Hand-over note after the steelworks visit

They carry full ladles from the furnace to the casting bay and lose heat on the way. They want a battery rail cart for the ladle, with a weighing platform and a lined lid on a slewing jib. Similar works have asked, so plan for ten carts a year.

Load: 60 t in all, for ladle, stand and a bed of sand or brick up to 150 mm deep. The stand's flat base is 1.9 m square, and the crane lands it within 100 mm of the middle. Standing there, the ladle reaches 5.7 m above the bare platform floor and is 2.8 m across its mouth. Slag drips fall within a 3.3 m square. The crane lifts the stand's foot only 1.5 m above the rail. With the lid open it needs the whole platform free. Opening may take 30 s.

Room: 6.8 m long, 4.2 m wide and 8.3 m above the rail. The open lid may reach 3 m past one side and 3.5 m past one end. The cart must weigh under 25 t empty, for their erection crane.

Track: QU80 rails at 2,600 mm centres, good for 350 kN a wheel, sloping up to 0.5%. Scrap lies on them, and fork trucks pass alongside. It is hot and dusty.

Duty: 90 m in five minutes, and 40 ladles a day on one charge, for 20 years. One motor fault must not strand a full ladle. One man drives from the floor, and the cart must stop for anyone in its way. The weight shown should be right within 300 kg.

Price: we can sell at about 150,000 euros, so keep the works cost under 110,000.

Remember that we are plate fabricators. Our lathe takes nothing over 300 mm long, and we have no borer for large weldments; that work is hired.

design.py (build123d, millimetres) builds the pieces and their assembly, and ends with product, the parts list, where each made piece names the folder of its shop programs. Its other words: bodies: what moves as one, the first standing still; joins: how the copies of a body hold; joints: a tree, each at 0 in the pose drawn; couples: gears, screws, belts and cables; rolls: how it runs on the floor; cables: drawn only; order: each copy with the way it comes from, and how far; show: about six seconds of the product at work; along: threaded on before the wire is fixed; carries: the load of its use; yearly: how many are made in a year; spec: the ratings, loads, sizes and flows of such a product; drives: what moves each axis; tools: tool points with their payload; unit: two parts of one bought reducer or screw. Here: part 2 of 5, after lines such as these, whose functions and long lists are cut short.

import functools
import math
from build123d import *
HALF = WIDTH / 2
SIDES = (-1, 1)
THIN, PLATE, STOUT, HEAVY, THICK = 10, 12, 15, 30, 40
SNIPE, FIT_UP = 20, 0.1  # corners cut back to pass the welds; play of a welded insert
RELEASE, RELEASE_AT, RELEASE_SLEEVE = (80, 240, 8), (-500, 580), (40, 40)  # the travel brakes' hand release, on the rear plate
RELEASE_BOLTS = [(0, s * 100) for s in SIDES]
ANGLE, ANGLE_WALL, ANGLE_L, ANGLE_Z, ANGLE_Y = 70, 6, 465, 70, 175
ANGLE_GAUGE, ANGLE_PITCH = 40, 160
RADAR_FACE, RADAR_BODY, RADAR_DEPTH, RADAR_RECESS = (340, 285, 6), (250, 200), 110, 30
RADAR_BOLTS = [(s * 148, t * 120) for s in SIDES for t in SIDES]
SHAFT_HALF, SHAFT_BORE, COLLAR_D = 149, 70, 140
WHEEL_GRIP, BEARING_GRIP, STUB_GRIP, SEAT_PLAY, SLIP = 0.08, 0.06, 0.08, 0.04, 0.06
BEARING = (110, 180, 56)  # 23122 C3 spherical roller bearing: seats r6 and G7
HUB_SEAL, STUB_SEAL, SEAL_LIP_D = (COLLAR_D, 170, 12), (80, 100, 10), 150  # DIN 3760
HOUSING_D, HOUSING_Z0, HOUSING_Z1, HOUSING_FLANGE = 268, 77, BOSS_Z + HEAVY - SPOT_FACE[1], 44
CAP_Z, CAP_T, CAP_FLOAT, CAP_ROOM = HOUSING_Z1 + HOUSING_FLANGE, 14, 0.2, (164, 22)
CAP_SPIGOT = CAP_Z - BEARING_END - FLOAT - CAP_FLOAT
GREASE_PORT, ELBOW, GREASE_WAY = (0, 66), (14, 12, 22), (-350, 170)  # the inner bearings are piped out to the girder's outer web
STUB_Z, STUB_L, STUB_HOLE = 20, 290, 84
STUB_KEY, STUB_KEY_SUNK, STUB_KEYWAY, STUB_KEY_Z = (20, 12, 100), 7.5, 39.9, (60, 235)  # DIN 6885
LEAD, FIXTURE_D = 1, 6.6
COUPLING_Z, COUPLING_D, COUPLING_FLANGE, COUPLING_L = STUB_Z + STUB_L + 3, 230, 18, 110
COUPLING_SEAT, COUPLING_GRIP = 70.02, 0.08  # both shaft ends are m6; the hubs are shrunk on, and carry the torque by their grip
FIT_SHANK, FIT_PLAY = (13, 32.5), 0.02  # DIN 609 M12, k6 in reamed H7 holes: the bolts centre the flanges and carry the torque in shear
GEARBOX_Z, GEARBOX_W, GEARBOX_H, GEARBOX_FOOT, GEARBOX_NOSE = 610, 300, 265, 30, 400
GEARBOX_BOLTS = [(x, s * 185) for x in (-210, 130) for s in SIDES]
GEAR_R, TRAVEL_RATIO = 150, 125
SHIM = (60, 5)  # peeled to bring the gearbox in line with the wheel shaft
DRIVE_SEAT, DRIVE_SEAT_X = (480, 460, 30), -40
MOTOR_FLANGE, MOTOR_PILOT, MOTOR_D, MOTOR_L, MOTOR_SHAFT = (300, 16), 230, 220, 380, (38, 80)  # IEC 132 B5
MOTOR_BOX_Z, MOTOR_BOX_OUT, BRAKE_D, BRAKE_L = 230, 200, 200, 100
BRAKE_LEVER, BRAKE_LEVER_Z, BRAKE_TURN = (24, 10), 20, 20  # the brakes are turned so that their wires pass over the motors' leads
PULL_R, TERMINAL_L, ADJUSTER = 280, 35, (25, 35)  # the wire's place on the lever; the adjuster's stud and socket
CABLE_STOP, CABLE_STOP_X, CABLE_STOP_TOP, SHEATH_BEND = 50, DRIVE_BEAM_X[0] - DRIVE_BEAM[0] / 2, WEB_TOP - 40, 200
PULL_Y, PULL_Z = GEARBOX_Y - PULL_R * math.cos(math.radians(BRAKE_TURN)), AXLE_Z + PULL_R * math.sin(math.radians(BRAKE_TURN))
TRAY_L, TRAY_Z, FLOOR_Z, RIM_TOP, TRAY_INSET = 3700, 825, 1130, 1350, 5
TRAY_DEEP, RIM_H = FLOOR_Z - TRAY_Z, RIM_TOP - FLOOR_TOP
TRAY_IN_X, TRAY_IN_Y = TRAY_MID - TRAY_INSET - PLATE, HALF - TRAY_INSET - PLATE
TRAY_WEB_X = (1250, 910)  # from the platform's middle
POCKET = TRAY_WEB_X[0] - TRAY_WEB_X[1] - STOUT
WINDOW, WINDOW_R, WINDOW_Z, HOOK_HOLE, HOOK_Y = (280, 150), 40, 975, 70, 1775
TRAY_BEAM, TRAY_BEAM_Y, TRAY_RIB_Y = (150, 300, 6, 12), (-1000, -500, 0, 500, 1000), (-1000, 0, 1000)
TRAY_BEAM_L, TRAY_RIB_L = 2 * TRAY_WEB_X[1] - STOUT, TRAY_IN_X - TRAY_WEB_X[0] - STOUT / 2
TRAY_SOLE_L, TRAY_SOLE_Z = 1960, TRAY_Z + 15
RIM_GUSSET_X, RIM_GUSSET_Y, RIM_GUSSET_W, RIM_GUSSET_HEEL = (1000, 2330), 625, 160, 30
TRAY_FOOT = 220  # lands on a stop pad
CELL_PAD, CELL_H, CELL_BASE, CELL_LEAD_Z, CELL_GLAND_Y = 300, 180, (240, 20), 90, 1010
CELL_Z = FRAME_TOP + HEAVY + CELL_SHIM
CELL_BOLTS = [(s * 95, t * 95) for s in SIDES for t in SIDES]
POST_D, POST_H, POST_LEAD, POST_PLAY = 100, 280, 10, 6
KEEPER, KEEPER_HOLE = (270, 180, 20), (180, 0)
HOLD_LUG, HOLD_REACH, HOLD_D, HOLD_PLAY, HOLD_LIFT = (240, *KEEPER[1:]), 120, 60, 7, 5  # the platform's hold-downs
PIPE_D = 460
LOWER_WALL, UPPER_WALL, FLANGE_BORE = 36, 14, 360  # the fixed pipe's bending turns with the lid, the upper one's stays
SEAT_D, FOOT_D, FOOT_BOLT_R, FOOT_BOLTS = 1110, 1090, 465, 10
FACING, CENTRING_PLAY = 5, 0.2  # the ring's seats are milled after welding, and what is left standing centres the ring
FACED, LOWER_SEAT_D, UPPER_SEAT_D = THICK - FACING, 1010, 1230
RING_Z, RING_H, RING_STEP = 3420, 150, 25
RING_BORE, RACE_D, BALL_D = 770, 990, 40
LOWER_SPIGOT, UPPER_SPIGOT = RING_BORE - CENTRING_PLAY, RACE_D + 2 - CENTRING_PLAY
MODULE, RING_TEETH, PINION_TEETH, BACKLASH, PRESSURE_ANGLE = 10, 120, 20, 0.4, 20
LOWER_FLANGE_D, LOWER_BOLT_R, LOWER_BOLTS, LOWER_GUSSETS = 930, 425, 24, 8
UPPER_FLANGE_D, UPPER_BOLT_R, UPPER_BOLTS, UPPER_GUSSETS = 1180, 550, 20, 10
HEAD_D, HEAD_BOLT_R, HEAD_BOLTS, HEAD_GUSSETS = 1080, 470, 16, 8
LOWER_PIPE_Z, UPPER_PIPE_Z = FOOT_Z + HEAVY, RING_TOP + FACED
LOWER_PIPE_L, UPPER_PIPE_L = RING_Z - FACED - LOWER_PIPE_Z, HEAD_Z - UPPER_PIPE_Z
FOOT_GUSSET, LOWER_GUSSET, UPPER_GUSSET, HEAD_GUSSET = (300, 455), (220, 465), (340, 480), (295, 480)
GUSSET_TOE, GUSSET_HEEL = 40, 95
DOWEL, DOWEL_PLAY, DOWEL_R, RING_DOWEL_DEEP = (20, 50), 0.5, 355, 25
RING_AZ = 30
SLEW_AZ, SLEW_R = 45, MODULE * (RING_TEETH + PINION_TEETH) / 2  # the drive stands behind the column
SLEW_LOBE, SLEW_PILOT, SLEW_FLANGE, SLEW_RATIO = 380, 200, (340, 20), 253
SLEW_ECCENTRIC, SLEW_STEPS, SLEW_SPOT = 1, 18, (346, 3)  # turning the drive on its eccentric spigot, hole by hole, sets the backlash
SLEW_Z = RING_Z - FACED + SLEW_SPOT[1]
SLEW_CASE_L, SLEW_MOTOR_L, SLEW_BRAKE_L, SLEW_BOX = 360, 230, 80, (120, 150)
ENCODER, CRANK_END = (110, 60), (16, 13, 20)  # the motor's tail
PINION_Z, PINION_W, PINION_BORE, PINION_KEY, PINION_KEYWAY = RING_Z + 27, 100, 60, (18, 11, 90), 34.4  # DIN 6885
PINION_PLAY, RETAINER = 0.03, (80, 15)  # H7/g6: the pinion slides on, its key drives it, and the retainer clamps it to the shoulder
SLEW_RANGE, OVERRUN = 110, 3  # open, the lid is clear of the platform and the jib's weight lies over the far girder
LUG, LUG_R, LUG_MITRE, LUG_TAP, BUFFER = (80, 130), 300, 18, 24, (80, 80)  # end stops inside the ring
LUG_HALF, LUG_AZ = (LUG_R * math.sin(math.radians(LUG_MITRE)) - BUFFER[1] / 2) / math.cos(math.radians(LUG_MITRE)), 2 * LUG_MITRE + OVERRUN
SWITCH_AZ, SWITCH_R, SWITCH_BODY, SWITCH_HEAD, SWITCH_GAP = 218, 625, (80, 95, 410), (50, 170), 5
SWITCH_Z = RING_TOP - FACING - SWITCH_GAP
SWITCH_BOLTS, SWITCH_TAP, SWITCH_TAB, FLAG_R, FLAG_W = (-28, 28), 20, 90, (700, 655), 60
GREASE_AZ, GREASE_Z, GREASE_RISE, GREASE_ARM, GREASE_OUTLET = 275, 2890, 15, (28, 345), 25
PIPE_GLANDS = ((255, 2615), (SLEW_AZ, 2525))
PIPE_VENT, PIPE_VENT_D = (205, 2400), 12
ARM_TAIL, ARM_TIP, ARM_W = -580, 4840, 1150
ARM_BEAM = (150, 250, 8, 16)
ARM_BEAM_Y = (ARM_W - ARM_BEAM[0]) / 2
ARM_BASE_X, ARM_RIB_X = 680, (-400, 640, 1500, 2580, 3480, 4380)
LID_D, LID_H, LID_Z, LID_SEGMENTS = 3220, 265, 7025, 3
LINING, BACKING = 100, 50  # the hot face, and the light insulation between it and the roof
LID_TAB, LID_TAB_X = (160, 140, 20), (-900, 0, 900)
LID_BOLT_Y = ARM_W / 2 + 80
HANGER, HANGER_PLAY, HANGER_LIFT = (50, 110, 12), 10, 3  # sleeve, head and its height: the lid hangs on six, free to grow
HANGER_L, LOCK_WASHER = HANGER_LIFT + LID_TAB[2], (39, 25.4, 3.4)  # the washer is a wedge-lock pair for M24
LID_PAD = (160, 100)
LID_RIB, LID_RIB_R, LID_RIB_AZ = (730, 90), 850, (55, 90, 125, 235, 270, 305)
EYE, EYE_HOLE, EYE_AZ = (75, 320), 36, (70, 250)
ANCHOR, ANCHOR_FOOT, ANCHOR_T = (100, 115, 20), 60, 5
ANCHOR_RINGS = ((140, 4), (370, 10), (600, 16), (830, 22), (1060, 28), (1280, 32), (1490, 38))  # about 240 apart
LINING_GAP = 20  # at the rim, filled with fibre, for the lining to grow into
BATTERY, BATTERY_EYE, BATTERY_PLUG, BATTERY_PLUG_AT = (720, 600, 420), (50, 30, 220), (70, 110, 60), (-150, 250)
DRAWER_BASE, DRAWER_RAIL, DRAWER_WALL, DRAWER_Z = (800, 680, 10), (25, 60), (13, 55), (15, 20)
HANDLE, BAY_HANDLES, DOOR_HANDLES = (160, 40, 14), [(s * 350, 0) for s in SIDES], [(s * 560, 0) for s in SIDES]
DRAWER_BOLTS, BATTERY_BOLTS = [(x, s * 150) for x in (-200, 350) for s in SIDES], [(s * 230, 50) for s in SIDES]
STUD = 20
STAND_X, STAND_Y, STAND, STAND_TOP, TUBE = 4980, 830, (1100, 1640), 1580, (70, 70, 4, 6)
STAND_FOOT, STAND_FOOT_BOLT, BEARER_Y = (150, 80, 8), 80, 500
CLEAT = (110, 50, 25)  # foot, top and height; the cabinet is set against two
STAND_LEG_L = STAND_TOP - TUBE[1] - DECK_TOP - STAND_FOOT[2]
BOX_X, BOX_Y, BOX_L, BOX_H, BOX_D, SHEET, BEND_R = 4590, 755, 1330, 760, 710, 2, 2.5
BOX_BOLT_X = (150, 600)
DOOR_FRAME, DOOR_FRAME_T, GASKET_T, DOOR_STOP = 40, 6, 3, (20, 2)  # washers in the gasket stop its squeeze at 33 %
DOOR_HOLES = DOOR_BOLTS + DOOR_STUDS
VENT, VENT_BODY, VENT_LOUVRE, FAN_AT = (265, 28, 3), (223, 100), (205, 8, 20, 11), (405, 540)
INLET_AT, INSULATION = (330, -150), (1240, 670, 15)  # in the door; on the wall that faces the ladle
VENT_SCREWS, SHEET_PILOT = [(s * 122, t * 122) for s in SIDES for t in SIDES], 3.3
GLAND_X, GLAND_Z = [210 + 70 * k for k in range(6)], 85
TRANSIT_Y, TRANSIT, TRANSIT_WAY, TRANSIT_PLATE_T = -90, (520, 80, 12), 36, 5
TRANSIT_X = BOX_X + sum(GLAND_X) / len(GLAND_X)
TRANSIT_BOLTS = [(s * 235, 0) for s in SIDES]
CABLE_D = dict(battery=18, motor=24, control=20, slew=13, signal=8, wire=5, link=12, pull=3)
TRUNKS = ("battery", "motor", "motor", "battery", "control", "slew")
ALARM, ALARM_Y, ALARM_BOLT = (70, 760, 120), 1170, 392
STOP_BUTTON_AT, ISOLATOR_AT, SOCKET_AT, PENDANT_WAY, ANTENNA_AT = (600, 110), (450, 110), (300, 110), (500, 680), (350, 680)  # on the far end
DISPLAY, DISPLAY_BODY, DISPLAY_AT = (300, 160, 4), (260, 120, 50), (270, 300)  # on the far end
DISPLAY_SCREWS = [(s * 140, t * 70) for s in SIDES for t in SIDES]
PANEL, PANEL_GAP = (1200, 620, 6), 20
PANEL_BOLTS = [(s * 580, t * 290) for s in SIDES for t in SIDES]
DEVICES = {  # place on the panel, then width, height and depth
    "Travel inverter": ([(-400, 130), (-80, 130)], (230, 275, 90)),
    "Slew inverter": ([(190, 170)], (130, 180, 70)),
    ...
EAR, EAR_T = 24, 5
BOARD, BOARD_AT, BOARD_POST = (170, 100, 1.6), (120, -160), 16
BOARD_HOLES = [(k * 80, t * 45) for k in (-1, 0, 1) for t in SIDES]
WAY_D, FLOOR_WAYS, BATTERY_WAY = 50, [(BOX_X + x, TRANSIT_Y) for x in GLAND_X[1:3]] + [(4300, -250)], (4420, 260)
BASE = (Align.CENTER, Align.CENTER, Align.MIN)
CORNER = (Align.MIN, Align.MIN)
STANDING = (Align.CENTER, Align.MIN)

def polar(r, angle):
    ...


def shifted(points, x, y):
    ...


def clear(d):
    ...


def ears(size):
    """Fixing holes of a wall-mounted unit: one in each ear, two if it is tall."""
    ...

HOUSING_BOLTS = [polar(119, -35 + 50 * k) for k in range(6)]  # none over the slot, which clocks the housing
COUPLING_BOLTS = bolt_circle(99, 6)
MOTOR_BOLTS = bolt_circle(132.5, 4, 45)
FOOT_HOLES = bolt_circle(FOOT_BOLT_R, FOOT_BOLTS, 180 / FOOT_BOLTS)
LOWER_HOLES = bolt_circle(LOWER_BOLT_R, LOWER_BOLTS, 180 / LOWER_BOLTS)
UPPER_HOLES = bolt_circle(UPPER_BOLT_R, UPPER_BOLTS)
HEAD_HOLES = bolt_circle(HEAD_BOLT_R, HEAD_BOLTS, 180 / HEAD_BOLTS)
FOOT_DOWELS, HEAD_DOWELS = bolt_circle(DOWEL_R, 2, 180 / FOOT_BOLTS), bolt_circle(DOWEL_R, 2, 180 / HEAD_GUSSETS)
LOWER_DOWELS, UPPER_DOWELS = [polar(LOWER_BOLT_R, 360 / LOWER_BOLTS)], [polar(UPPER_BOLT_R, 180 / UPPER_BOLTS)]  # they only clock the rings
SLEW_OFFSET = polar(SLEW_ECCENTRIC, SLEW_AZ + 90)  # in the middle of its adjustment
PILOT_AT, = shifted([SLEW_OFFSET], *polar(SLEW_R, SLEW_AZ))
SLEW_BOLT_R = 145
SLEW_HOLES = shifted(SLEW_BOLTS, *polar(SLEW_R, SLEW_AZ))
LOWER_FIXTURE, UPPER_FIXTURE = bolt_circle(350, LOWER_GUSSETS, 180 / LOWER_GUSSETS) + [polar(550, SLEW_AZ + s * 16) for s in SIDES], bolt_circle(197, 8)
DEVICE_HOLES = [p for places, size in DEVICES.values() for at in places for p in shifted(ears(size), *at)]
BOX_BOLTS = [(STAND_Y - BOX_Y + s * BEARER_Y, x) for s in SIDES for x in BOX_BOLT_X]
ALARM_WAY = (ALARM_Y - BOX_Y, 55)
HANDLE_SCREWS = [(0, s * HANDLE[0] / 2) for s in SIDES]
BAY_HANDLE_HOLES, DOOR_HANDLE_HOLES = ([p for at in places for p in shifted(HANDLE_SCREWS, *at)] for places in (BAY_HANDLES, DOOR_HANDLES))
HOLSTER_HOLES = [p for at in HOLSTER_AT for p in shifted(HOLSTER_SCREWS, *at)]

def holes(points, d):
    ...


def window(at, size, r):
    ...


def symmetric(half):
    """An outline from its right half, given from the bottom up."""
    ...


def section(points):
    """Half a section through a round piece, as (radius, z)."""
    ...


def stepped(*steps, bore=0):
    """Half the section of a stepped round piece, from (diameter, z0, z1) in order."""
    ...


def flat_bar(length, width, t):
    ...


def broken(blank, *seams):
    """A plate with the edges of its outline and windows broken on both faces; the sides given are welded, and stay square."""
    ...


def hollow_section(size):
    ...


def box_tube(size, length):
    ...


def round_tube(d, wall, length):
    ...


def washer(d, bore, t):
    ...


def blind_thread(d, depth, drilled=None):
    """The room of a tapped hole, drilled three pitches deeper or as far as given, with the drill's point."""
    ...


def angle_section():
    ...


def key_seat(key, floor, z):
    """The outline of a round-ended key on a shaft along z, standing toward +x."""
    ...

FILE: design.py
def cap_outline():
    """(radius, z) from the spigot's end to the outer face; z = 0 bears on the housing."""
    spigot = (BEARING[1] - 2 * SLIP) / 2
    return [(spigot - LEAD, -CAP_SPIGOT), (spigot, LEAD - CAP_SPIGOT), (spigot, 0), (HOUSING_D / 2, 0), (HOUSING_D / 2, CAP_T - 2), (HOUSING_D / 2 - 2, CAP_T)]


def cap(middle):
    floor = CAP_ROOM[1] - CAP_SPIGOT
    with BuildPart() as part:
        revolve(section([*cap_outline(), *middle, (middle[-1][0], floor), (CAP_ROOM[0] / 2, floor), (CAP_ROOM[0] / 2, -CAP_SPIGOT)]), Axis.Z)
        with Locations(*HOUSING_BOLTS):
            Cylinder(clear(16) / 2, CAP_T, align=BASE, mode=Mode.SUBTRACT)
        with Locations(GREASE_PORT):
            Hole(5)
    return part.part


def make_closed_cap():
    return cap([(0, CAP_T)])


def make_seal_cap():
    seat, floor = STUB_SEAL[1] / 2, CAP_T - STUB_SEAL[2]
    return cap([(seat + LEAD, CAP_T), (seat, CAP_T - LEAD), (seat, floor), (STUB_HOLE / 2, floor)])


def race(gap):
    """The spherical track of a roller bearing: its radius at the faces and in the middle."""
    middle = 85 + gap
    return math.sqrt(middle ** 2 - (BEARING[2] / 2) ** 2) + 2, middle


def make_bearing_inner():
    """Inner ring with its rollers and cage"""
    bore, _, w = BEARING
    edge, middle = race(0)
    with BuildPart() as ring:
        with BuildSketch(Plane.XZ):
            with BuildLine():
                Polyline((edge, 3), (66, 3), (66, 0), (bore / 2 + 2, 0), (bore / 2, 2), (bore / 2, w - 2), (bore / 2 + 2, w), (66, w), (66, w - 3), (edge, w - 3))
                ThreePointArc((edge, w - 3), (middle, w / 2), (edge, 3))
            make_face()
        revolve(axis=Axis.Z)
    return ring.part


def make_bearing_outer():
    _, outside, w = BEARING
    edge, middle = race(0.05)
    with BuildPart() as ring:
        with BuildSketch(Plane.XZ):
            with BuildLine():
                Polyline((edge, 3), (edge, 0), (outside / 2 - 1.5, 0), (outside / 2, 1.5), (outside / 2, w - 1.5), (outside / 2 - 1.5, w), (edge, w), (edge, w - 3))
                ThreePointArc((edge, w - 3), (middle, w / 2), (edge, 3))
            make_face()
        revolve(axis=Axis.Z)
    return ring.part


def lip_seal(bore, outside, w):
    with BuildPart() as seal:
        revolve(section([(outside / 2, 0), (outside / 2, w - 1), (outside / 2 - 1, w), (outside / 2 - 3, w), (outside / 2 - 3, 3), (bore / 2 + 4, 3), (bore / 2 + 3, w - 2), (bore / 2, w - 2),
                         (bore / 2, w - 4), (bore / 2 + 1, 0)]), Axis.Z)
    return seal.part


def make_hub_seal():
    return lip_seal(*HUB_SEAL)


def make_stub_seal():
    return lip_seal(*STUB_SEAL)


def parallel_key(key):
    with BuildPart() as part:
        extrude(key_seat(key, 0, 0), amount=key[1])
    return part.part


def make_lubricator():
    with BuildPart() as part:
        revolve(stepped((10, -10, 0), (24, 0, 25), (100, 25, 150), (80, 150, 170)), Axis.Z)
    return part.part


def make_nipple():
    with BuildPart() as part:
        revolve(stepped((10, -6, 0), (5, 0, 9), (6.5, 9, 13)), Axis.Z)
        with BuildSketch():
            RegularPolygon(5.5, 6, major_radius=False)
        extrude(amount=4)
    return part.part


def make_grease_elbow():
    """Its outlet points to +y."""
    flats, high, reach = ELBOW
    with BuildPart() as part:
        revolve(stepped((10, -8, 0)), Axis.Z)
        Box(flats, flats, high + flats / 2, align=BASE)
        with Locations((0, 0, high)):
            Cylinder(flats / 2 - 1, reach, rotation=(-90, 0, 0), align=BASE)
    return part.part


def make_remote_nipple():
    with BuildPart() as part:
        revolve(stepped((13, -PLATE - 15, -PLATE), (16, -PLATE, 0), (5, 0, 15), (6.5, 15, 19)), Axis.Z)
        with BuildSketch():
            RegularPolygon(11, 6, major_radius=False)
        extrude(amount=8)
    return part.part


# ======== Travel drives: bought units, their teeth and windings
def make_coupling_half():
    with BuildPart() as half:
        revolve(stepped((COUPLING_D, 0, COUPLING_FLANGE), (165, COUPLING_FLANGE, 80), (110, 80, COUPLING_L), bore=COUPLING_SEAT - COUPLING_GRIP), Axis.Z)
        Box(STUB_KEYWAY, STUB_KEY[0], COUPLING_L, align=(Align.MIN, Align.CENTER, Align.MIN), mode=Mode.SUBTRACT)
        with Locations(*COUPLING_BOLTS):
            Hole((FIT_SHANK[0] + FIT_PLAY) / 2)
    return half.part


def gearbox_shaft_section(play):
    """The output shaft with its bearings and bull gear; it points to -z."""
    w = GEARBOX_W / 2
    return stepped((90 + play, -w, 40 - w - play), (140 + play, 40 - w - play, -40 - play), (2 * GEAR_R + 20 * play, -40 - play, 40 + play),
                   (140 + play, 40 + play, w - 40 + play), (90 + play, w - 40 + play, w))


def gearbox_input_section(play):
    """The input shaft; z = 0 is the motor's flange."""
    tip = GEAR_R + 0.1 - GEARBOX_NOSE
    return stepped((50 + play, tip - 10 * play, -160 - play), (90 + play, -160 - play, -100 + play), (64 + play, -100 + play, -8 + 80 * play))


def make_gearbox():
    """Hangs by its feet; y along the output, the motor toward -x."""
    nose = Plane((-GEARBOX_NOSE, 0, 0), z_dir=(-1, 0, 0))
    with BuildPart() as case:
        with BuildSketch(Plane.XZ):
            with BuildLine():
                Polyline((0, -190), (-200, -150), (-310, -110), (-310, 130), (-240, GEARBOX_H), (160, GEARBOX_H), (190, 0))
                RadiusArc((190, 0), (0, -190), 190)
            make_face()
        extrude(amount=GEARBOX_W / 2, both=True)
        with Locations((DRIVE_SEAT_X, 0, GEARBOX_H - GEARBOX_FOOT)):
            Box(420, 430, GEARBOX_FOOT, align=BASE)
        with Locations(*[(x, y, GEARBOX_H - GEARBOX_FOOT) for x, y in GEARBOX_BOLTS]):
            Cylinder(clear(20) / 2, GEARBOX_FOOT, align=BASE, mode=Mode.SUBTRACT)
        add(nose * revolve(stepped((180, -100, -20), (MOTOR_FLANGE[0], -20, 0)), Axis.Z, mode=Mode.PRIVATE))
        add(Plane.XZ * revolve(gearbox_shaft_section(0.1), Axis.Z, mode=Mode.PRIVATE), mode=Mode.SUBTRACT)
        add(nose * revolve(gearbox_input_section(0.1), Axis.Z, mode=Mode.PRIVATE), mode=Mode.SUBTRACT)
        with BuildSketch(nose):
            Circle(MOTOR_PILOT / 2)
        extrude(amount=-5, mode=Mode.SUBTRACT)
        with BuildSketch(nose):
            with Locations(*MOTOR_BOLTS):
                Circle(6)
        extrude(amount=-20, mode=Mode.SUBTRACT)
    return case.part


def make_shim_pack():
    with BuildPart() as shim:
        Cylinder(SHIM[0] / 2, SHIM[1], align=BASE)
        Hole(clear(20) / 2)
    return shim.part


def make_gearbox_output():
    end, shoulder = COUPLING_Z + 3 - GEARBOX_Z, COUPLING_Z + COUPLING_L - GEARBOX_Z
    with BuildPart() as shaft:
        revolve(gearbox_shaft_section(0), Axis.Z)
        revolve(stepped((COUPLING_SEAT, end, shoulder), (STUB_SEAL[0], shoulder, -GEARBOX_W / 2)), Axis.Z)
        extrude(key_seat(STUB_KEY, SHAFT_BORE / 2 - STUB_KEY_SUNK, (end + shoulder) / 2), amount=STUB_KEY[1])
    return shaft.part


def make_gearbox_input():
    with BuildPart() as shaft:
        revolve(gearbox_input_section(0), Axis.Z)
        revolve(stepped((MOTOR_SHAFT[0], -MOTOR_SHAFT[1] - 5, 0)), Axis.Z, mode=Mode.SUBTRACT)
        Box(MOTOR_SHAFT[0] / 2 + 3.3, 10, MOTOR_SHAFT[1] + 5, align=(Align.MIN, Align.CENTER, Align.MAX), mode=Mode.SUBTRACT)
    return shaft.part


def rotor_section(d, length, shaft, play):
    return stepped((shaft + play, -4, 40 - play), (d + 10 * play, 40 - play, length - 40 + play), (shaft + play, length - 40 + play, length))


def finned_body(d, z0, z1, fins):
    with BuildSketch(Plane.XY.offset(z0)) as sketch:
        Circle(d / 2 - 14)
        with PolarLocations(d / 2 - 10, fins):
            Rectangle(20, 5)
    return extrude(sketch.sketch, amount=z1 - z0, mode=Mode.PRIVATE)


def make_travel_motor():
    """Stator in its flameproof case; the terminal box stands toward +x."""
    with BuildPart() as motor:
        revolve(stepped((MOTOR_PILOT - 0.04, -4, 0), (MOTOR_FLANGE[0], 0, MOTOR_FLANGE[1]), (180, MOTOR_FLANGE[1], MOTOR_L - 20), (MOTOR_D, MOTOR_L - 20, MOTOR_L)), Axis.Z)
        add(finned_body(MOTOR_D, 50, MOTOR_L - 30, 16))
        with Locations((80, 0, MOTOR_BOX_Z)):
            Box(MOTOR_BOX_OUT - 100, 130, 150, align=(Align.MIN, Align.CENTER, Align.CENTER))
        with Locations((MOTOR_BOX_OUT - 10, 0, MOTOR_BOX_Z)):
            Cylinder(22, 20, rotation=(0, 90, 0))
        with Locations(*MOTOR_BOLTS):
            Cylinder(clear(12) / 2, MOTOR_FLANGE[1], align=BASE, mode=Mode.SUBTRACT)
        revolve(rotor_section(120, MOTOR_L, MOTOR_SHAFT[0], 0.1), Axis.Z, mode=Mode.SUBTRACT)
    return motor.part


def make_travel_rotor():
    """With its key and, on its tail, the brake's disc."""
    with BuildPart() as rotor:
        revolve(rotor_section(120, MOTOR_L, MOTOR_SHAFT[0], 0), Axis.Z)
        revolve(stepped((MOTOR_SHAFT[0], -MOTOR_SHAFT[1], -4)), Axis.Z)
        revolve(stepped((MOTOR_SHAFT[0], MOTOR_L, MOTOR_L + 10), (150, MOTOR_L + 10, MOTOR_L + 24)), Axis.Z)
        extrude(key_seat((10, 8, 60), MOTOR_SHAFT[0] / 2 - 5, -44), amount=8)
    return rotor.part


def brake(d, length, disc, lever_az, reach, tail=0):
    """Spring-applied brake: coil, armature, cover and the lever of its hand release, with a gland toward +x."""
    with BuildPart() as part:
        Cylinder(d / 2, length, align=BASE)
        fillet(part.edges().sort_by(Axis.Z)[-1], 12)
        with Locations((d / 2, 0, length / 2)):
            Cylinder(11, 2 * STUD, rotation=(0, 90, 0))
        with Locations(Rot(0, 0, lever_az) * Pos(0, 0, BRAKE_LEVER_Z)):
            Box(reach, *BRAKE_LEVER, align=(Align.MIN, Align.CENTER, Align.CENTER))
        Cylinder(disc / 2 + 2, 24.3, align=BASE, mode=Mode.SUBTRACT)
        if tail:
            Hole(tail / 2 + 1)
    return part.part


def make_travel_brake():
    blank = brake(BRAKE_D, BRAKE_L, 150, 0, PULL_R + BRAKE_LEVER[0] / 2)
    with BuildPart() as part:
        add(blank)
        with Locations((PULL_R, 0, 0)):
            Hole(clear(6) / 2)
    return part.part


def make_wire_terminal():
    """Swaged on the wire; its stud passes through the brake's lever."""
    with BuildPart() as terminal:
        add(hex_bolt(6, 2 * BRAKE_LEVER[1]))
        Cylinder(CABLE_D["pull"], TERMINAL_L, align=BASE)
    return terminal.part


def make_cable_stop():
    """Hangs from the front drive beam and holds a sheath's end in line with the brake's lever."""
    with BuildPart() as stop:
        with BuildSketch():
            Circle(CABLE_STOP / 2)
            Rectangle(CABLE_STOP, CABLE_STOP_TOP - PULL_Z, align=STANDING)
            holes([(0, 0)], 10)
        extrude(amount=PLATE)
    return stop.part


def make_cable_adjuster():
    """A hollow screw with its lock nut; the sheath bears in its socket."""
    with BuildPart() as adjuster:
        add(hex_bolt(10, ADJUSTER[0]))
        Cylinder(CABLE_D["signal"] / 2 + 2, ADJUSTER[1], align=BASE)
        Hole(CABLE_D["pull"] / 2 + 0.5)
    return adjuster.part


def make_brake_release():
    """A lever in its bracket; the sheaths of the two pull cables bear in its sleeve."""
    w, h, t = RELEASE
    with BuildPart() as part:
        with BuildSketch():
            RectangleRounded(w, h, 12)
            holes(RELEASE_BOLTS, clear(10))
        extrude(amount=t)
        with BuildSketch():
            RectangleRounded(w - 20, w, 10)
        extrude(amount=60)
        with Locations((0, 0, 48)):
            Cylinder(10, h, rotation=(0, 90, 0), align=BASE)
        revolve(stepped((RELEASE_SLEEVE[0], -RELEASE_SLEEVE[1], 0)), Axis.Z)
    return part.part


# ======== Platform
def make_tray_floor():
    """Half the floor, bare: the rim holds the bed of sand or brick that the works lay for their ladle."""
    return broken(flat_bar(TRAY_L, HALF, STOUT), -Axis.Y)


def make_tray_flank():
    with BuildPart() as flank:
        with BuildSketch():
            Rectangle(2 * TRAY_IN_X, TRAY_DEEP, align=STANDING)
            for s in SIDES:
                window((s * TRAY_WEB_X[0], WINDOW_Z - TRAY_Z), WINDOW, WINDOW_R)
        extrude(amount=PLATE)
    return broken(flank.part, Axis.X, -Axis.X, Axis.Y)


def make_tray_end():
    return broken(flat_bar(2 * (TRAY_IN_Y + PLATE), TRAY_DEEP, PLATE), Axis.Y)


def make_tray_web():
    """Its hook holes lie behind the windows; the small ones vent the beams."""
    with BuildPart() as web:
        with BuildSketch():
            Rectangle(2 * TRAY_IN_Y, TRAY_DEEP, align=STANDING)
            holes([(s * HOOK_Y, WINDOW_Z - TRAY_Z + 10) for s in SIDES], HOOK_HOLE)
            holes([(y + 40, TRAY_DEEP / 2) for y in TRAY_BEAM_Y], 20)
        extrude(amount=STOUT)
    return web.part


def make_tray_sole():
    return flat_bar(POCKET, TRAY_SOLE_L, STOUT)


def make_tray_beam():
    return box_tube(TRAY_BEAM, TRAY_BEAM_L)


def make_tray_rib():
    return flat_bar(TRAY_RIB_L, TRAY_DEEP, PLATE)


def make_cell_seat():
    return flat_bar(POCKET, CELL_PAD, HEAVY)


def make_cell_rib():
    return flat_bar(POCKET, FLOOR_Z - CELL_Z - CELL_H - HEAVY, STOUT)


def make_tray_foot():
    return flat_bar(TRAY_FOOT, TRAY_FOOT, HEAVY)


def make_foot_rib():
    return flat_bar(TRAY_RIB_L, TRAY_DEEP - HEAVY, PLATE)


def eye_plate(size, at, d):
    with BuildPart() as plate:
        with BuildSketch():
            Rectangle(*size[:2], align=(Align.MIN, Align.CENTER))
            holes([at], d)
        extrude(amount=size[2])
    return plate.part


def make_keeper():
    return eye_plate(KEEPER, KEEPER_HOLE, POST_D + 2 * POST_PLAY)


def make_hold_down_lug():
    """If the platform comes the wrong way round, it lands on a tall post and keeps the platform off its cells."""
    return eye_plate(HOLD_LUG, (HOLD_REACH - STOUT / 2, 0), HOLD_D + 2 * HOLD_PLAY)


def make_side_rim():
    return broken(flat_bar(2 * TRAY_IN_X, RIM_H, PLATE), Axis.X, -Axis.X, -Axis.Y)


def make_end_rim():
    return broken(flat_bar(2 * (TRAY_IN_Y + PLATE), RIM_H, PLATE), -Axis.Y)


def gusset(w, h, toe, heel, t):
    with BuildPart() as part:
        with BuildSketch():
            Polygon((SNIPE, 0), (w, 0), (w, heel), (toe, h), (0, h), (0, SNIPE), align=None)
        extrude(amount=t)
    return part.part


def make_rim_gusset():
    return gusset(RIM_GUSSET_W, RIM_H, 25, RIM_GUSSET_HEEL, STOUT)


def make_load_cell():
    with BuildPart() as cell:
        with BuildSketch():
            RectangleRounded(CELL_BASE[0], CELL_BASE[0], 20)
            holes(CELL_BOLTS, clear(16))
        extrude(amount=CELL_BASE[1])
        revolve(stepped((160, CELL_BASE[1], 130), (70, 130, CELL_H - 25), (130, CELL_H - 25, CELL_H)), Axis.Z)
        with Locations((80, 0, CELL_LEAD_Z)):
            Cylinder(11, 2 * STUD, rotation=(0, 90, 0))
    return cell.part


# ======== Column
def make_foot_flange():
    with BuildPart() as flange:
        with BuildSketch():
            Circle(FOOT_D / 2)
            holes([(0, 0)], FLANGE_BORE)
            holes(FOOT_HOLES, clear(30))
            holes(FOOT_DOWELS, DOWEL[0] + DOWEL_PLAY)
        extrude(amount=HEAVY)
    return flange.part


def make_lower_pipe():
    with BuildPart() as pipe:
        add(round_tube(PIPE_D, LOWER_WALL, LOWER_PIPE_L))
        for (az, z), d in zip((*PIPE_GLANDS, PIPE_VENT), (20, 20, PIPE_VENT_D)):
            with Locations(Plane((*polar(PIPE_D / 2, az), z - LOWER_PIPE_Z), z_dir=(*polar(1, az), 0))):
                Cylinder(d / 2, 4 * LOWER_WALL, mode=Mode.SUBTRACT)
    return pipe.part


def make_upper_pipe():
    return round_tube(PIPE_D, UPPER_WALL, UPPER_PIPE_L)


def ring_seat(spigot, outside, z, way):
    """Half the section of what is milled away for a seat at z, which faces up or down; the spigot has its lead-in."""
    r, raw = spigot / 2, z + way * FACING
    return section([(r, z), (outside / 2, z), (outside / 2, raw), (r - LEAD, raw), (r, raw - way * LEAD)])


def make_lower_flange():
    """Carries the ring, the slew drive on a lobe and the limit switch on a tab. The ring's spigot and the drive's pilot are cut in one holding, after welding."""
    with BuildPart() as flange:
        with BuildSketch():
            Circle(LOWER_FLANGE_D / 2)
            with Locations(Rot(0, 0, SLEW_AZ)):
                Rectangle(SLEW_R, SLEW_LOBE, align=(Align.MIN, Align.CENTER))
            with Locations(polar(SLEW_R, SLEW_AZ)):
                Circle(SLEW_LOBE / 2)
            with Locations(Rot(0, 0, SWITCH_AZ)):
                Rectangle(SWITCH_R, SWITCH_TAB, align=(Align.MIN, Align.CENTER))
            holes([(0, 0)], FLANGE_BORE)
            holes([PILOT_AT], SLEW_PILOT)
            holes(LOWER_HOLES, clear(20))
            holes(LOWER_DOWELS, DOWEL[0])
            holes(SLEW_HOLES, 16)
            holes(LOWER_FIXTURE, FIXTURE_D)
        extrude(amount=THICK)
        revolve(ring_seat(LOWER_SPIGOT, LOWER_SEAT_D, FACED, 1), Axis.Z, mode=Mode.SUBTRACT)
        with Locations(PILOT_AT):
            Cylinder(SLEW_SPOT[0] / 2, SLEW_SPOT[1], align=BASE, mode=Mode.SUBTRACT)
        with Locations((*PILOT_AT, SLEW_SPOT[1])):
            Cone(SLEW_PILOT / 2 + LEAD, SLEW_PILOT / 2, LEAD, align=BASE, mode=Mode.SUBTRACT)
        with Locations(*[Rot(0, 0, SWITCH_AZ) * Pos(SWITCH_R, y, FACED / 2) * Rot(0, -90, 0) for y in SWITCH_BOLTS]):
            Cylinder(4, SWITCH_TAP, align=BASE, mode=Mode.SUBTRACT)
    return flange.part

def make_upper_flange():
    """z = 0 lies on the ring. The long flag covers both heads of the limit switch: lid closed. The short one covers the inner head only: lid open."""
    with BuildPart() as flange:
        with BuildSketch(Plane.XY.offset(-FACING)):
            Circle(UPPER_FLANGE_D / 2)
            for turn, r in zip((0, SLEW_RANGE), FLAG_R):
                with Locations(Rot(0, 0, SWITCH_AZ - RING_AZ + turn)):
                    Rectangle(r, FLAG_W, align=(Align.MIN, Align.CENTER))
            holes([(0, 0)], FLANGE_BORE)
            holes(UPPER_HOLES, clear(30))
            holes(UPPER_DOWELS, DOWEL[0] + DOWEL_PLAY)
            holes(UPPER_FIXTURE, FIXTURE_D)
        extrude(amount=THICK)
        revolve(ring_seat(UPPER_SPIGOT, UPPER_SEAT_D, 0, -1), Axis.Z, mode=Mode.SUBTRACT)
    return flange.part


def make_head_flange():
    with BuildPart() as flange:
        with BuildSketch():
            Circle(HEAD_D / 2)
            holes([(0, 0)], FLANGE_BORE)
            holes(HEAD_HOLES, clear(24))
            holes(HEAD_DOWELS, DOWEL[0])
        extrude(amount=HEAVY)
    return flange.part


def make_foot_gusset():
    return gusset(*FOOT_GUSSET, GUSSET_TOE, GUSSET_HEEL, STOUT)


def make_lower_gusset():
    return gusset(*LOWER_GUSSET, GUSSET_TOE, GUSSET_HEEL, STOUT)


def make_upper_gusset():
    return gusset(*UPPER_GUSSET, GUSSET_TOE, GUSSET_HEEL, STOUT)


def make_head_gusset():
    return gusset(*HEAD_GUSSET, GUSSET_TOE, GUSSET_HEEL, STOUT)


def lug_face(s):
    """One end of a stop lug, z pointing out of it."""
    return Pos(0, 0, s * LUG_HALF) * Rot(0, 90 - s * (90 + LUG_MITRE), 0)


def make_stop_lug():
    """Lies along the way it is pushed; its ends are mitred so that two lugs meet a buffer flat."""
    thread = blind_thread(12, LUG_TAP)
    with BuildPart() as lug:
        Box(*LUG, 3 * LUG_HALF)
        for s in SIDES:
            split(bisect_by=Plane(lug_face(s)), keep=Keep.BOTTOM)
        with Locations(*[lug_face(s) for s in SIDES]):
            add(thread, mode=Mode.SUBTRACT)
    return lug.part


def make_slew_buffer():
    with BuildPart() as buffer:
        revolve(stepped((12, 4 - LUG_TAP, 0), (BUFFER[0], 0, BUFFER[1])), Axis.Z)
        fillet(buffer.edges().sort_by(Axis.Z)[-1], 8)
    return buffer.part


def make_grease_arm():
    """Brings the ring's grease point out; z along the arm, from the column's wall."""
    d, length = GREASE_ARM
    with BuildPart() as arm:
        with Locations((0, 0, -d)):
            Cylinder(d / 2, length + d, align=BASE)
        split(bisect_by=Plane.XY.rotated((0, GREASE_RISE, 0)))
        with Locations((0, 0, length)):
            Hole(5, 12)
            Hole(4.5, 35)
        with Locations((0, 0, length - 35)):
            Cone(0, 4.5, 2.7, align=(Align.CENTER, Align.CENTER, Align.MAX), mode=Mode.SUBTRACT)
        with Locations((0, 0, length - GREASE_OUTLET)):
            Cylinder(CABLE_D["signal"] / 2, d, rotation=(0, -90, 0), align=BASE, mode=Mode.SUBTRACT)
    return arm.part


def gear_outline(teeth):
    """Involute teeth, the first on +x."""
    pitch = MODULE * teeth / 2
    base, tip, root = pitch * math.cos(math.radians(PRESSURE_ANGLE)), pitch + MODULE, pitch - 1.25 * MODULE
    involute = lambda r: math.sqrt((r / base) ** 2 - 1) - math.acos(base / r)
    half = lambda r: math.degrees((math.pi * MODULE - BACKLASH) / (4 * pitch) + involute(pitch) - involute(max(r, base)))
    start = max(base, root)
    radii = [start + (tip - start) * (k / 6) ** 1.5 for k in range(7)] if base > root else [root, pitch, tip]
    with BuildLine() as tooth:
        for s in SIDES:
            flank = [polar(r, s * half(r)) for r in radii]
            if base > root:
                Line(polar(root, s * half(root)), flank[0])
                Spline(*flank)
            else:
                ThreePointArc(*flank)
        RadiusArc(polar(tip, -half(tip)), polar(tip, half(tip)), -tip)
        RadiusArc(polar(root, half(root)), polar(root, 360 / teeth - half(root)), -root)
    edges = tooth.edges()
    return Face(Wire([edge.rotate(Axis.Z, 360 * k / teeth) for k in range(teeth) for edge in edges]))


def make_inner_ring():
    """With its balls as one band, and the lower lip seal"""
    with BuildPart() as ring:
        revolve(stepped((RACE_D - 2, 0, RING_STEP - 3), (RACE_D + 12, RING_STEP - 3, RING_STEP - 0.2), (RACE_D - 2, RING_STEP - 0.2, RING_H - RING_STEP), bore=RING_BORE), Axis.Z)
        with Locations((0, 0, RING_H / 2)):
            Torus(RACE_D / 2, BALL_D / 2)
        with Locations(*LOWER_HOLES):
            Cylinder(10, 45, align=BASE, mode=Mode.SUBTRACT)
        with Locations(*LOWER_DOWELS):
            Cylinder((DOWEL[0] + DOWEL_PLAY) / 2, RING_DOWEL_DEEP, align=BASE, mode=Mode.SUBTRACT)
    return ring.part


def make_outer_ring():
    with BuildPart() as ring:
        extrude(Pos(0, 0, RING_STEP) * gear_outline(RING_TEETH), amount=RING_H - RING_STEP, dir=(0, 0, 1))
        Cylinder(RACE_D / 2 + 1, RING_H, align=BASE, mode=Mode.SUBTRACT)
        with Locations((0, 0, RING_H / 2)):
            Torus(RACE_D / 2, BALL_D / 2 + 0.05, mode=Mode.SUBTRACT)
        with Locations(*[(x, y, RING_H) for x, y in UPPER_HOLES]):
            Hole(15, 50)
        with Locations(*[(x, y, RING_H) for x, y in UPPER_DOWELS]):
            Hole(DOWEL[0] / 2, RING_DOWEL_DEEP)
    return ring.part


def make_pinion():
    with BuildPart() as pinion:
        extrude(gear_outline(PINION_TEETH), amount=PINION_W, dir=(0, 0, 1))
        bore = PINION_BORE / 2
        revolve(section([(0, 0), (bore + LEAD, 0), (bore, LEAD), (bore, PINION_W - LEAD), (bore + LEAD, PINION_W), (0, PINION_W)]), Axis.Z, mode=Mode.SUBTRACT)
        Box(PINION_KEYWAY, PINION_KEY[0], PINION_W, align=(Align.MIN, Align.CENTER, Align.MIN), mode=Mode.SUBTRACT)
    return pinion.part


def make_retainer():
    with BuildPart() as plate:
        Cylinder(RETAINER[0] / 2, RETAINER[1], align=BASE)
        Hole(clear(16) / 2)
    return plate.part


def slew_output_section(play):
    """z = 0 is the reducer's flange face."""
    return stepped((190 + 10 * play, -220 - 10 * play, -160 + play), (110 + play, -160 + play, -20 + play), (75 + play, -20 + play, PINION_Z - SLEW_Z))


def slew_rotor_section(play):
    top, bottom = -SLEW_CASE_L, -SLEW_CASE_L - SLEW_MOTOR_L
    return stepped((24 + play, bottom, bottom + 30 - play), (80 + 10 * play, bottom + 30 - play, top - 30 + play), (24 + play, top - 30 + play, -220.1 + 10 * play))


def make_slew_reducer():
    """Spigot, flange and bolt circle stand off the shaft's axis."""
    with BuildPart() as case:
        revolve(stepped((200, -SLEW_CASE_L, -270), (240, -270, -SLEW_FLANGE[1])), Axis.Z)
        with Locations((*SLEW_OFFSET, 0)):
            Cylinder(SLEW_FLANGE[0] / 2, SLEW_FLANGE[1], align=(Align.CENTER, Align.CENTER, Align.MAX))
            Cylinder(SLEW_PILOT / 2 - SLIP, 12, align=BASE)
            with PolarLocations(SLEW_BOLT_R, SLEW_STEPS):
                Hole(clear(16) / 2, SLEW_FLANGE[1])
        revolve(slew_output_section(0.1), Axis.Z, mode=Mode.SUBTRACT)
        revolve(slew_rotor_section(0.1), Axis.Z, mode=Mode.SUBTRACT)
    return case.part


def make_slew_output():
    shoulder = PINION_Z - SLEW_Z
    end = shoulder + PINION_W - 2
    with BuildPart() as shaft:
        revolve(slew_output_section(0), Axis.Z)
        revolve(stepped((PINION_BORE - PINION_PLAY, shoulder, end)), Axis.Z)
        extrude(key_seat(PINION_KEY, PINION_BORE / 2 - 7, shoulder + PINION_W / 2), amount=PINION_KEY[1])
        with Locations((0, 0, end)):
            Hole(8, 40)
    return shaft.part


def make_slew_motor():
    top, bottom = -SLEW_CASE_L, -SLEW_CASE_L - SLEW_MOTOR_L
    with BuildPart() as motor:
        revolve(stepped((170, bottom, bottom + 15), (136, bottom + 15, top - 12), (200, top - 12, top)), Axis.Z)
        add(finned_body(170, bottom + 20, top - 25, 12))
        with Locations((60, 0, top - SLEW_BOX[0])):
            Box(SLEW_BOX[1] - 60, 100, 110, align=(Align.MIN, Align.CENTER, Align.CENTER))
        revolve(slew_rotor_section(0.1), Axis.Z, mode=Mode.SUBTRACT)
    return motor.part


def make_slew_rotor():
    bottom = -SLEW_CASE_L - SLEW_MOTOR_L
    tail = bottom - SLEW_BRAKE_L - ENCODER[1] + CRANK_END[2] + 3
    with BuildPart() as rotor:
        revolve(slew_rotor_section(0), Axis.Z)
        revolve(stepped((CRANK_END[0], tail, bottom - 24), (100, bottom - 24, bottom - 10), (24, bottom - 10, bottom)), Axis.Z)
        with BuildSketch(Plane.XY.offset(tail)):
            RegularPolygon(CRANK_END[1] / 2, 6, major_radius=False)
        extrude(amount=-CRANK_END[2])
    return rotor.part


def make_slew_brake():
    return brake(150, SLEW_BRAKE_L, 100, -90, 235, CRANK_END[0])


def make_slew_encoder():
    """On the brake's cover, round the motor's tail; a crank's socket fits its recess."""
    d, length = ENCODER
    with BuildPart() as encoder:
        Cylinder(d / 2, length, align=BASE)
        fillet(encoder.edges().sort_by(Axis.Z)[-1], 8)
        with Locations((0, 0, length)):
            CounterBoreHole(CRANK_END[0] / 2 + 0.2, CRANK_END[0], CRANK_END[2] + 5)
    return encoder.part


def make_limit_switch():
    """x outward from its back, z = 0 at its sensing face."""
    deep, wide, high = SWITCH_BODY
    bolt_z = RING_Z - FACED / 2 - SWITCH_Z
    with BuildPart() as switch:
        with BuildSketch(Plane.YZ):
            Polygon((-wide / 2, 0), (-wide / 2, -high), (wide / 2 - 20, -high), (wide / 2, 50 - high), (wide / 2, -SWITCH_HEAD[1] - 20),
                    (wide / 2 + SWITCH_HEAD[0], 30 - SWITCH_HEAD[1]), (wide / 2 + SWITCH_HEAD[0], -20), (wide / 2, 0), align=None)
        extrude(amount=deep)
        fillet(switch.edges().filter_by(Axis.X), 8)
        with Locations(*[Pos(deep, y, bolt_z) * Rot(0, 90, 0) for y in SWITCH_BOLTS]):
            CounterBoreHole(clear(8) / 2, 7.5, deep - 58)
    return switch.part


# ======== Arm and lid
def make_arm_base():
    with BuildPart() as base:
        with BuildSketch():
            with Locations((ARM_TAIL - THIN, 0)):
                Rectangle(ARM_BASE_X - ARM_TAIL + THIN, ARM_W + 10, align=(Align.MIN, Align.CENTER))
            holes(HEAD_HOLES, 24)
            holes(HEAD_DOWELS, DOWEL[0] + DOWEL_PLAY)
        extrude(amount=HEAVY)
    return broken(base.part)


def make_arm_beam():
    return box_tube(ARM_BEAM, ARM_TIP - ARM_TAIL)


def make_arm_end():
    """Closes the three beams; the small holes vent them."""
    with BuildPart() as plate:
        with BuildSketch():
            Rectangle(ARM_W, ARM_BEAM[1], align=STANDING)
            holes([(k * ARM_BEAM_Y, 25) for k in (-1, 0, 1)], THIN)
        extrude(amount=THIN)
    return plate.part


def make_arm_rib():
    return flat_bar(ARM_BEAM_Y - ARM_BEAM[0], ARM_BEAM[1] - 2 * ARM_BEAM[3], THIN)


def make_lid_tab():
    with BuildPart() as tab:
        with BuildSketch() as outline:
            Rectangle(*LID_TAB[:2], align=STANDING)
            chamfer(outline.vertices().group_by(Axis.Y)[-1], 25)
            holes([(0, LID_BOLT_Y - ARM_W / 2)], HANGER[0] + 2 * HANGER_PLAY)
        extrude(amount=LID_TAB[2])
    return tab.part


def make_lid_hanger():
    """The bolt clamps it to the lid's pad; its head only rests on the arm's tab, and slides there."""
    sleeve, head, high = HANGER
    with BuildPart() as hanger:
        revolve(stepped((sleeve, 0, HANGER_L), (head, HANGER_L, HANGER_L + high), bore=clear(24)), Axis.Z)
        chamfer(hanger.edges().group_by(Axis.Z)[0].sort_by(SortBy.RADIUS)[-1], LEAD)
    return hanger.part


def make_lid_pad():
    with BuildPart() as pad:
        with BuildSketch():
            RectangleRounded(*LID_PAD, 15)
            holes([(0, 0)], 24)
        extrude(amount=HEAVY)
    return pad.part


def make_lid_roof():
    """Half the roof."""
    with BuildPart() as roof:
        with BuildSketch():
            Circle((LID_D - FIT_UP) / 2 - THIN)
            Rectangle(LID_D, LID_D, align=(Align.CENTER, Align.MAX), mode=Mode.SUBTRACT)
        extrude(amount=THIN)
    return roof.part


def make_lid_rim():
    with BuildPart() as rim:
        revolve(stepped((LID_D, 0, LID_H), bore=LID_D - 2 * THIN), Axis.Z, 360 / LID_SEGMENTS)
    return rim.part


def make_lid_rib():
    with BuildPart() as rib:
        with BuildSketch():
            Polygon((0, 0), (LID_RIB[0], 0), (LID_RIB[0], THIN), (0, LID_RIB[1]), align=None)
        extrude(amount=THIN)
    return rib.part


def make_lid_eye():
    w, h = EYE
    with BuildPart() as eye:
        with BuildSketch():
            Polygon((0, 0), (20, 0), (w, h - 120), (w, h - w / 2), (0, h - w / 2), align=None)
            with Locations((w / 2, h - w / 2)):
                Circle(w / 2)
            holes([(w / 2, h - w / 2)], EYE_HOLE)
        extrude(amount=STOUT)
    return eye.part


def anchor_fork():
    """The upright part, as (x, z) from one side of the bend round to the other."""
    w, h, arm = ANCHOR
    side = [(arm, 2 * ANCHOR_T), (arm, h / 2.5), (w / 2, h), (w / 2 - arm, h)]
    return [*side, (0, h / 2), *[(-x, z) for x, z in side[::-1]]]


@functools.cache
def make_anchor():
    """A fork on a bent foot."""
    corner = 2 * ANCHOR_T
    with BuildPart() as anchor:
        with BuildSketch(Plane.YZ):
            with Locations((corner, 0)):
                Rectangle(ANCHOR_FOOT - corner, ANCHOR_T, align=CORNER)
            with BuildLine():
                CenterArc((corner, corner), corner, 180, 90)
                CenterArc((corner, corner), ANCHOR_T, 180, 90)
                Line((0, corner), (ANCHOR_T, corner))
                Line((corner, 0), (corner, ANCHOR_T))
            make_face()
        extrude(amount=ANCHOR[2], both=True)
        with BuildSketch(Plane.XZ):
            Polygon(*anchor_fork(), align=None)
        extrude(amount=ANCHOR_T, dir=(0, 1, 0))
    return anchor.part


def anchor_places():
    """Under the roof, whose underside is z = 0."""
    return [Rot(0, 0, 360 * (k + 0.5) / count) * Pos(r, 0, 0) * Rot(180, 0, 0) for r, count in ANCHOR_RINGS for k in range(count)]


def make_rim_felt():
    return washer(LID_D - 2 * THIN - FIT_UP, LID_D - 2 * (THIN + LINING_GAP), BACKING + LINING)


def cast_layer(top, t):
    """Poured round the anchors; z = 0 is the roof's underside."""
    anchor = make_anchor()
    with BuildPart() as layer:
        with Locations((0, 0, top)):
            Cylinder(LID_D / 2 - THIN - LINING_GAP, t, align=(Align.CENTER, Align.CENTER, Align.MAX))
        with Locations(*anchor_places()):
            add(anchor, mode=Mode.SUBTRACT)
    return layer.part


def make_backing():
    return cast_layer(0, BACKING)


def make_lining():
    """Cast in fields of about 1 m with paper between them, which burns out and leaves them room to bow; drawn as one"""
    return cast_layer(-BACKING, LINING)


# ======== Stand and cabinet
def mitred(length):
    """A rail of the stand along z, its long face toward +x."""
    with BuildPart() as rail:
        extrude(hollow_section(TUBE), amount=length / 2, both=True)
        for s in SIDES:
            split(bisect_by=Plane((0, 0, s * (length - TUBE[0]) / 2), z_dir=(1, 0, -s)))
    return rail.part


def make_stand_long():
    with BuildPart() as rail:
        add(mitred(STAND[1]))
        with Locations(*[(0, TUBE[1] / 2, ALARM_Y - STAND_Y + s * ALARM_BOLT) for s in SIDES]):
            Cylinder(2, 4 * TUBE[2], rotation=(90, 0, 0), mode=Mode.SUBTRACT)
    return rail.part


def make_stand_short():
    return mitred(STAND[0])


def make_stand_bearer():
    with BuildPart() as bearer:
        extrude(angle_section(), amount=STAND[0] / 2 - TUBE[0], both=True)
        with Locations(*[(ANGLE_GAUGE, 0, BOX_X + x - STAND_X) for x in BOX_BOLT_X]):
            Cylinder(clear(10) / 2, 2 * ANGLE_WALL, rotation=(90, 0, 0), mode=Mode.SUBTRACT)
    return bearer.part


def make_stand_cleat():
    foot, top, high = CLEAT
    with BuildPart() as cleat:
        with BuildSketch():
            symmetric([(foot / 2, 0), (top / 2, high)])
        extrude(amount=PLATE)
    return cleat.part


def make_stand_leg():
    return box_tube(TUBE, STAND_LEG_L)


def make_stand_foot():
    with BuildPart() as foot:
        with BuildSketch():
            with Locations(((STAND_FOOT[0] - STAND_FOOT[1]) / 2, 0)):
                RectangleRounded(*STAND_FOOT[:2], 8)
            holes([(STAND_FOOT_BOLT, 0)], clear(12))
            holes([(0, 0)], THIN)
        extrude(amount=STAND_FOOT[2])
    return foot.part


def make_cabinet_shell():
    """Back wall on z = 0, with floor and roof folded up."""
    with BuildPart() as shell:
        with BuildSketch(Plane.YZ) as profile:
            Rectangle(BOX_H, BOX_D, align=CORNER)
            fillet(profile.vertices().group_by(Axis.Y)[0], BEND_R + SHEET)
            with Locations((SHEET, SHEET)):
                RectangleRounded(BOX_H - 2 * SHEET, 2 * BOX_D, BEND_R, align=CORNER, mode=Mode.SUBTRACT)
        extrude(amount=BOX_L / 2, both=True)
        with Locations(*[(y, 0, x) for y, x in BOX_BOLTS]):
            Cylinder(clear(10) / 2, 2 * SHEET, rotation=(90, 0, 0), mode=Mode.SUBTRACT)
        with Locations(ALARM_WAY):
            Hole(10.25)
    return shell.part


def cabinet_end():
    with BuildSketch() as outline:
        with Locations((SHEET, SHEET)):
            Rectangle(BOX_D - SHEET, BOX_H - 2 * SHEET, align=CORNER)
        fillet(outline.vertices().group_by(Axis.X)[0], BEND_R)
    return outline.sketch


def vent_opening(at):
    window(at, (VENT_BODY[0] + 1, VENT_BODY[0] + 1), 6)
    holes(shifted(VENT_SCREWS, *at), SHEET_PILOT)


def make_near_end():
    with BuildPart() as end:
        with BuildSketch():
            add(cabinet_end())
            holes([(x, GLAND_Z) for x in GLAND_X], 40.5)
            vent_opening(FAN_AT)
        extrude(amount=SHEET)
    return end.part


def make_far_end():
    with BuildPart() as end:
        with BuildSketch():
            add(cabinet_end())
            holes([STOP_BUTTON_AT, ISOLATOR_AT, SOCKET_AT], 40.5)
            holes([PENDANT_WAY, ANTENNA_AT], 20.5)
            window(DISPLAY_AT, (DISPLAY_BODY[0] + 1, DISPLAY_BODY[1] + 1), 6)
            holes(shifted(DISPLAY_SCREWS, *DISPLAY_AT) + HOLSTER_HOLES, SHEET_PILOT)
        extrude(amount=SHEET)
    return end.part


def door_frame(hole_d, t):
    w, h = BOX_L - 2 * SHEET, BOX_H - 2 * SHEET
    with BuildPart() as frame:
        with BuildSketch():
            Rectangle(w, h)
            window((0, 0), (w - 2 * DOOR_FRAME, h - 2 * DOOR_FRAME), 15)
            holes(DOOR_HOLES, hole_d)
        extrude(amount=t)
    return frame.part


def make_door_frame():
    return door_frame(6, DOOR_FRAME_T)


def make_gasket():
    return door_frame(DOOR_STOP[0] - 0.6, GASKET_T)  # the foam keeps its washers while the door is off


def make_door():
    with BuildPart() as door:
        with BuildSketch():
            RectangleRounded(BOX_L, BOX_H, 5)
            holes(DOOR_HOLES + DOOR_HANDLE_HOLES, clear(6))
            vent_opening(INLET_AT)
        extrude(amount=SHEET)
    return broken(door.part)


def make_handle():
    span, high, d = HANDLE
    with BuildPart() as handle:
        with BuildSketch(Plane.YZ) as bow:
            Rectangle(span + d, high + d, align=STANDING)
            Rectangle(span - d, high, align=STANDING, mode=Mode.SUBTRACT)
            fillet(bow.vertices().group_by(Axis.Y)[-1], d + 6)
            fillet([v for v in bow.vertices() if abs(v.Y - high) < 0.1], 6)
        extrude(amount=d / 2, both=True)
        with Locations(*HANDLE_SCREWS):
            Cylinder(3, d, align=BASE, mode=Mode.SUBTRACT)
    return handle.part


def make_insulation():
    with BuildPart() as board:
        with BuildSketch():
            RectangleRounded(*INSULATION[:2], 15)
            holes(PANEL_BOLTS, 60)
            holes([(ALARM_WAY[0], ALARM_WAY[1] - BOX_H / 2)], 50)
        extrude(amount=INSULATION[2])
    return board.part


def vent(deep):
    """A louvred grille on z = 0 with its duct behind; the filter mat is left out"""
    side, high, flange = VENT
    length, width, pitch, count = VENT_LOUVRE
    with BuildPart() as part:
        with BuildSketch():
            RectangleRounded(side, side, 8)
        extrude(amount=high)
        chamfer(part.edges().group_by(Axis.Z)[-1], 4)
        with BuildSketch():
            RectangleRounded(VENT_BODY[0], VENT_BODY[0], 6)
        extrude(amount=-deep)
        with BuildSketch(Plane.XY.offset(high - 2 * flange)):
            Rectangle(length + 8, length + 8)
        extrude(amount=-high - deep, mode=Mode.SUBTRACT)
        with BuildSketch():
            with GridLocations(0, pitch, 1, count):
                Rectangle(length, width)
        extrude(amount=high, mode=Mode.SUBTRACT)
        with Locations(*[(x, y, high) for x, y in VENT_SCREWS]):
            CounterBoreHole(clear(4) / 2, 5.5, high - flange)
    return part.part


def make_inlet_filter():
    return vent(VENT[1])


def make_filter_fan():
    """Its motor hangs on a cross in the duct; the blades are left out"""
    side, deep = VENT_BODY
    grille = vent(deep)
    with BuildPart() as fan:
        add(grille)
        with BuildSketch(Plane.XY.offset(-deep)):
            Rectangle(side - 2, 10)
            Rectangle(10, side - 2)
        extrude(amount=6)
        revolve(stepped((80, -deep, -deep / 2)), Axis.Z)
    return fan.part


def make_weld_boss():
    with BuildPart() as boss:
        revolve(stepped((50, 0, 3), (16, 3, PANEL_GAP), bore=8), Axis.Z)
    return boss.part


def make_panel():
    with BuildPart() as panel:
        with BuildSketch():
            RectangleRounded(*PANEL[:2], 8)
            holes(PANEL_BOLTS, clear(8))
            holes(DEVICE_HOLES, 6)
            holes(shifted(BOARD_HOLES, *BOARD_AT), 4.2)
        extrude(amount=PANEL[2])
    return panel.part


def make_transit():
    """Grips the six cables where they pass through the deck."""
    with BuildPart() as pad:
        with BuildSketch():
            SlotOverall(*TRANSIT[:2])
            for x, kind in zip(GLAND_X, TRUNKS):
                holes([(BOX_X + x - TRANSIT_X, 0)], CABLE_D[kind])
            holes(TRANSIT_BOLTS, clear(10))
        extrude(amount=TRANSIT[2])
    return pad.part


def make_transit_plate():
    """Presses the rubber round the cables."""
    with BuildPart() as plate:
        with BuildSketch():
            SlotOverall(*TRANSIT[:2])
            holes([(BOX_X + x - TRANSIT_X, 0) for x in GLAND_X], TRANSIT_WAY)
            holes(TRANSIT_BOLTS, clear(10))
        extrude(amount=TRANSIT_PLATE_T)
    return plate.part


def grommet(t):
    with BuildPart() as ring:
        revolve(stepped((WAY_D + 6, -3, 0), (WAY_D, 0, t), (WAY_D + 6, t, t + 3), bore=WAY_D - 8), Axis.Z)
    return ring.part


def make_relay_board():
    with BuildPart() as board:
        with BuildSketch():
            Rectangle(*BOARD[:2])
            holes(BOARD_HOLES, clear(3))
        extrude(amount=BOARD[2])
    return board.part


# ======== Bought electrics
def wall_unit(size, studs=()):
    """A case on a base with two ears; power studs stand on its face."""
    w, h, deep = size
    with BuildPart() as unit:
        with BuildSketch():
            RectangleRounded(w + 2 * EAR, h, 5)
            holes(ears(size), clear(6))
        extrude(amount=EAR_T)
        with BuildSketch():
            RectangleRounded(w, h, 8)
        extrude(amount=deep)
        if studs:
            with Locations(*[(u, v, deep) for u, v in studs]):
                Cylinder(9, STUD, align=BASE)
    return unit.part


STUDS = {"Travel inverter": [(-70, -100), (0, -100), (70, -100)], "Slew inverter": [(-40, -60), (0, -60), (40, -60)], "Contactor": [(-30, 15), (30, 15)], "Fuse": [(-45, 0), (45, 0)],
         "Precharge relay": [(-18, 10), (18, 10)], "Branch fuses": [(50 * k, 15 * s) for k in (-1, 0, 1) for s in SIDES]}


def make_device(name):
    return wall_unit(DEVICES[name][1], STUDS.get(name, ()))


def make_drawer_base():
    length, width, t = DRAWER_BASE
    with BuildPart() as base:
        with BuildSketch():
            Rectangle(length, width)
            holes(DRAWER_BOLTS, 10)
        extrude(amount=t)
        with Locations(*[(0, s * (width - DRAWER_RAIL[0]) / 2, 0) for s in SIDES]):
            Box(length, *DRAWER_RAIL, align=BASE)
    return base.part


def make_drawer():
    """Runs out on the telescopic rails of its base until the battery's eyes are clear of the cart. Their rollers, end stops and latch are left out"""
    (wall, high), (under, floor) = DRAWER_WALL, DRAWER_Z
    end = BATTERY[0] / 2 + wall
    with BuildPart() as drawer:
        with Locations((-2, 0, under)):
            Box(2 * end + 4, DRAWER_BASE[1] - 2 * DRAWER_RAIL[0], high, align=BASE)
        with Locations((-2, 0, floor)):
            Box(BATTERY[0] + 4, BATTERY[1] + 4, high, align=BASE, mode=Mode.SUBTRACT)
        with BuildSketch(Plane.XY.offset(high - wall)):
            with Locations((end, 0)):
                RectangleRounded(130, 300, 25)
                RectangleRounded(100, 270, 10, mode=Mode.SUBTRACT)
                Rectangle(end, 300, align=(Align.MAX, Align.CENTER), mode=Mode.SUBTRACT)
        extrude(amount=15)
        with Locations(*[(end, y, z) for y, z in BATTERY_BOLTS]):
            Cylinder(clear(10) / 2, 2 * wall, rotation=(0, 90, 0), mode=Mode.SUBTRACT)
    return drawer.part


def make_battery():
    w, deep, high = BATTERY
    eye, hole, eye_y = BATTERY_EYE
    with BuildPart() as battery:
        with BuildSketch():
            RectangleRounded(w, deep, 15)
        extrude(amount=high)
        with BuildSketch(Plane.XZ.offset(-eye_y), Plane.XZ.offset(eye_y)):
            with Locations((0, high)):
                Circle(eye)
            holes([(0, high + eye / 2 - 5)], hole)
        extrude(amount=THIN / 2, both=True)
        with Locations(*[(w / 2, y, z - DRAWER_Z[1]) for y, z in BATTERY_BOLTS]):
            Cylinder(5, 2 * STUD, rotation=(0, 90, 0), mode=Mode.SUBTRACT)
    return battery.part


def make_battery_plug():
    with BuildPart() as plug:
        Box(*BATTERY_PLUG, align=(Align.MIN, Align.CENTER, Align.CENTER))
        fillet(plug.edges().filter_by(Axis.X), 10)
    return plug.part


def make_radar():
    """A flush pan; z = 0 lies on the end plate."""
    with BuildPart() as radar:
        with BuildSketch():
            RectangleRounded(*RADAR_FACE[:2], 15)
            holes(RADAR_BOLTS, clear(10))
        extrude(amount=RADAR_FACE[2])
        with BuildSketch():
            RectangleRounded(*RADAR_BODY, 10)
        extrude(amount=-RADAR_DEPTH)
        with BuildSketch(Plane.XY.offset(-RADAR_RECESS)):
            RectangleRounded(RADAR_BODY[0] - 16, RADAR_BODY[1] - 16, 6)
        extrude(amount=RADAR_RECESS + RADAR_FACE[2], mode=Mode.SUBTRACT)
    return radar.part
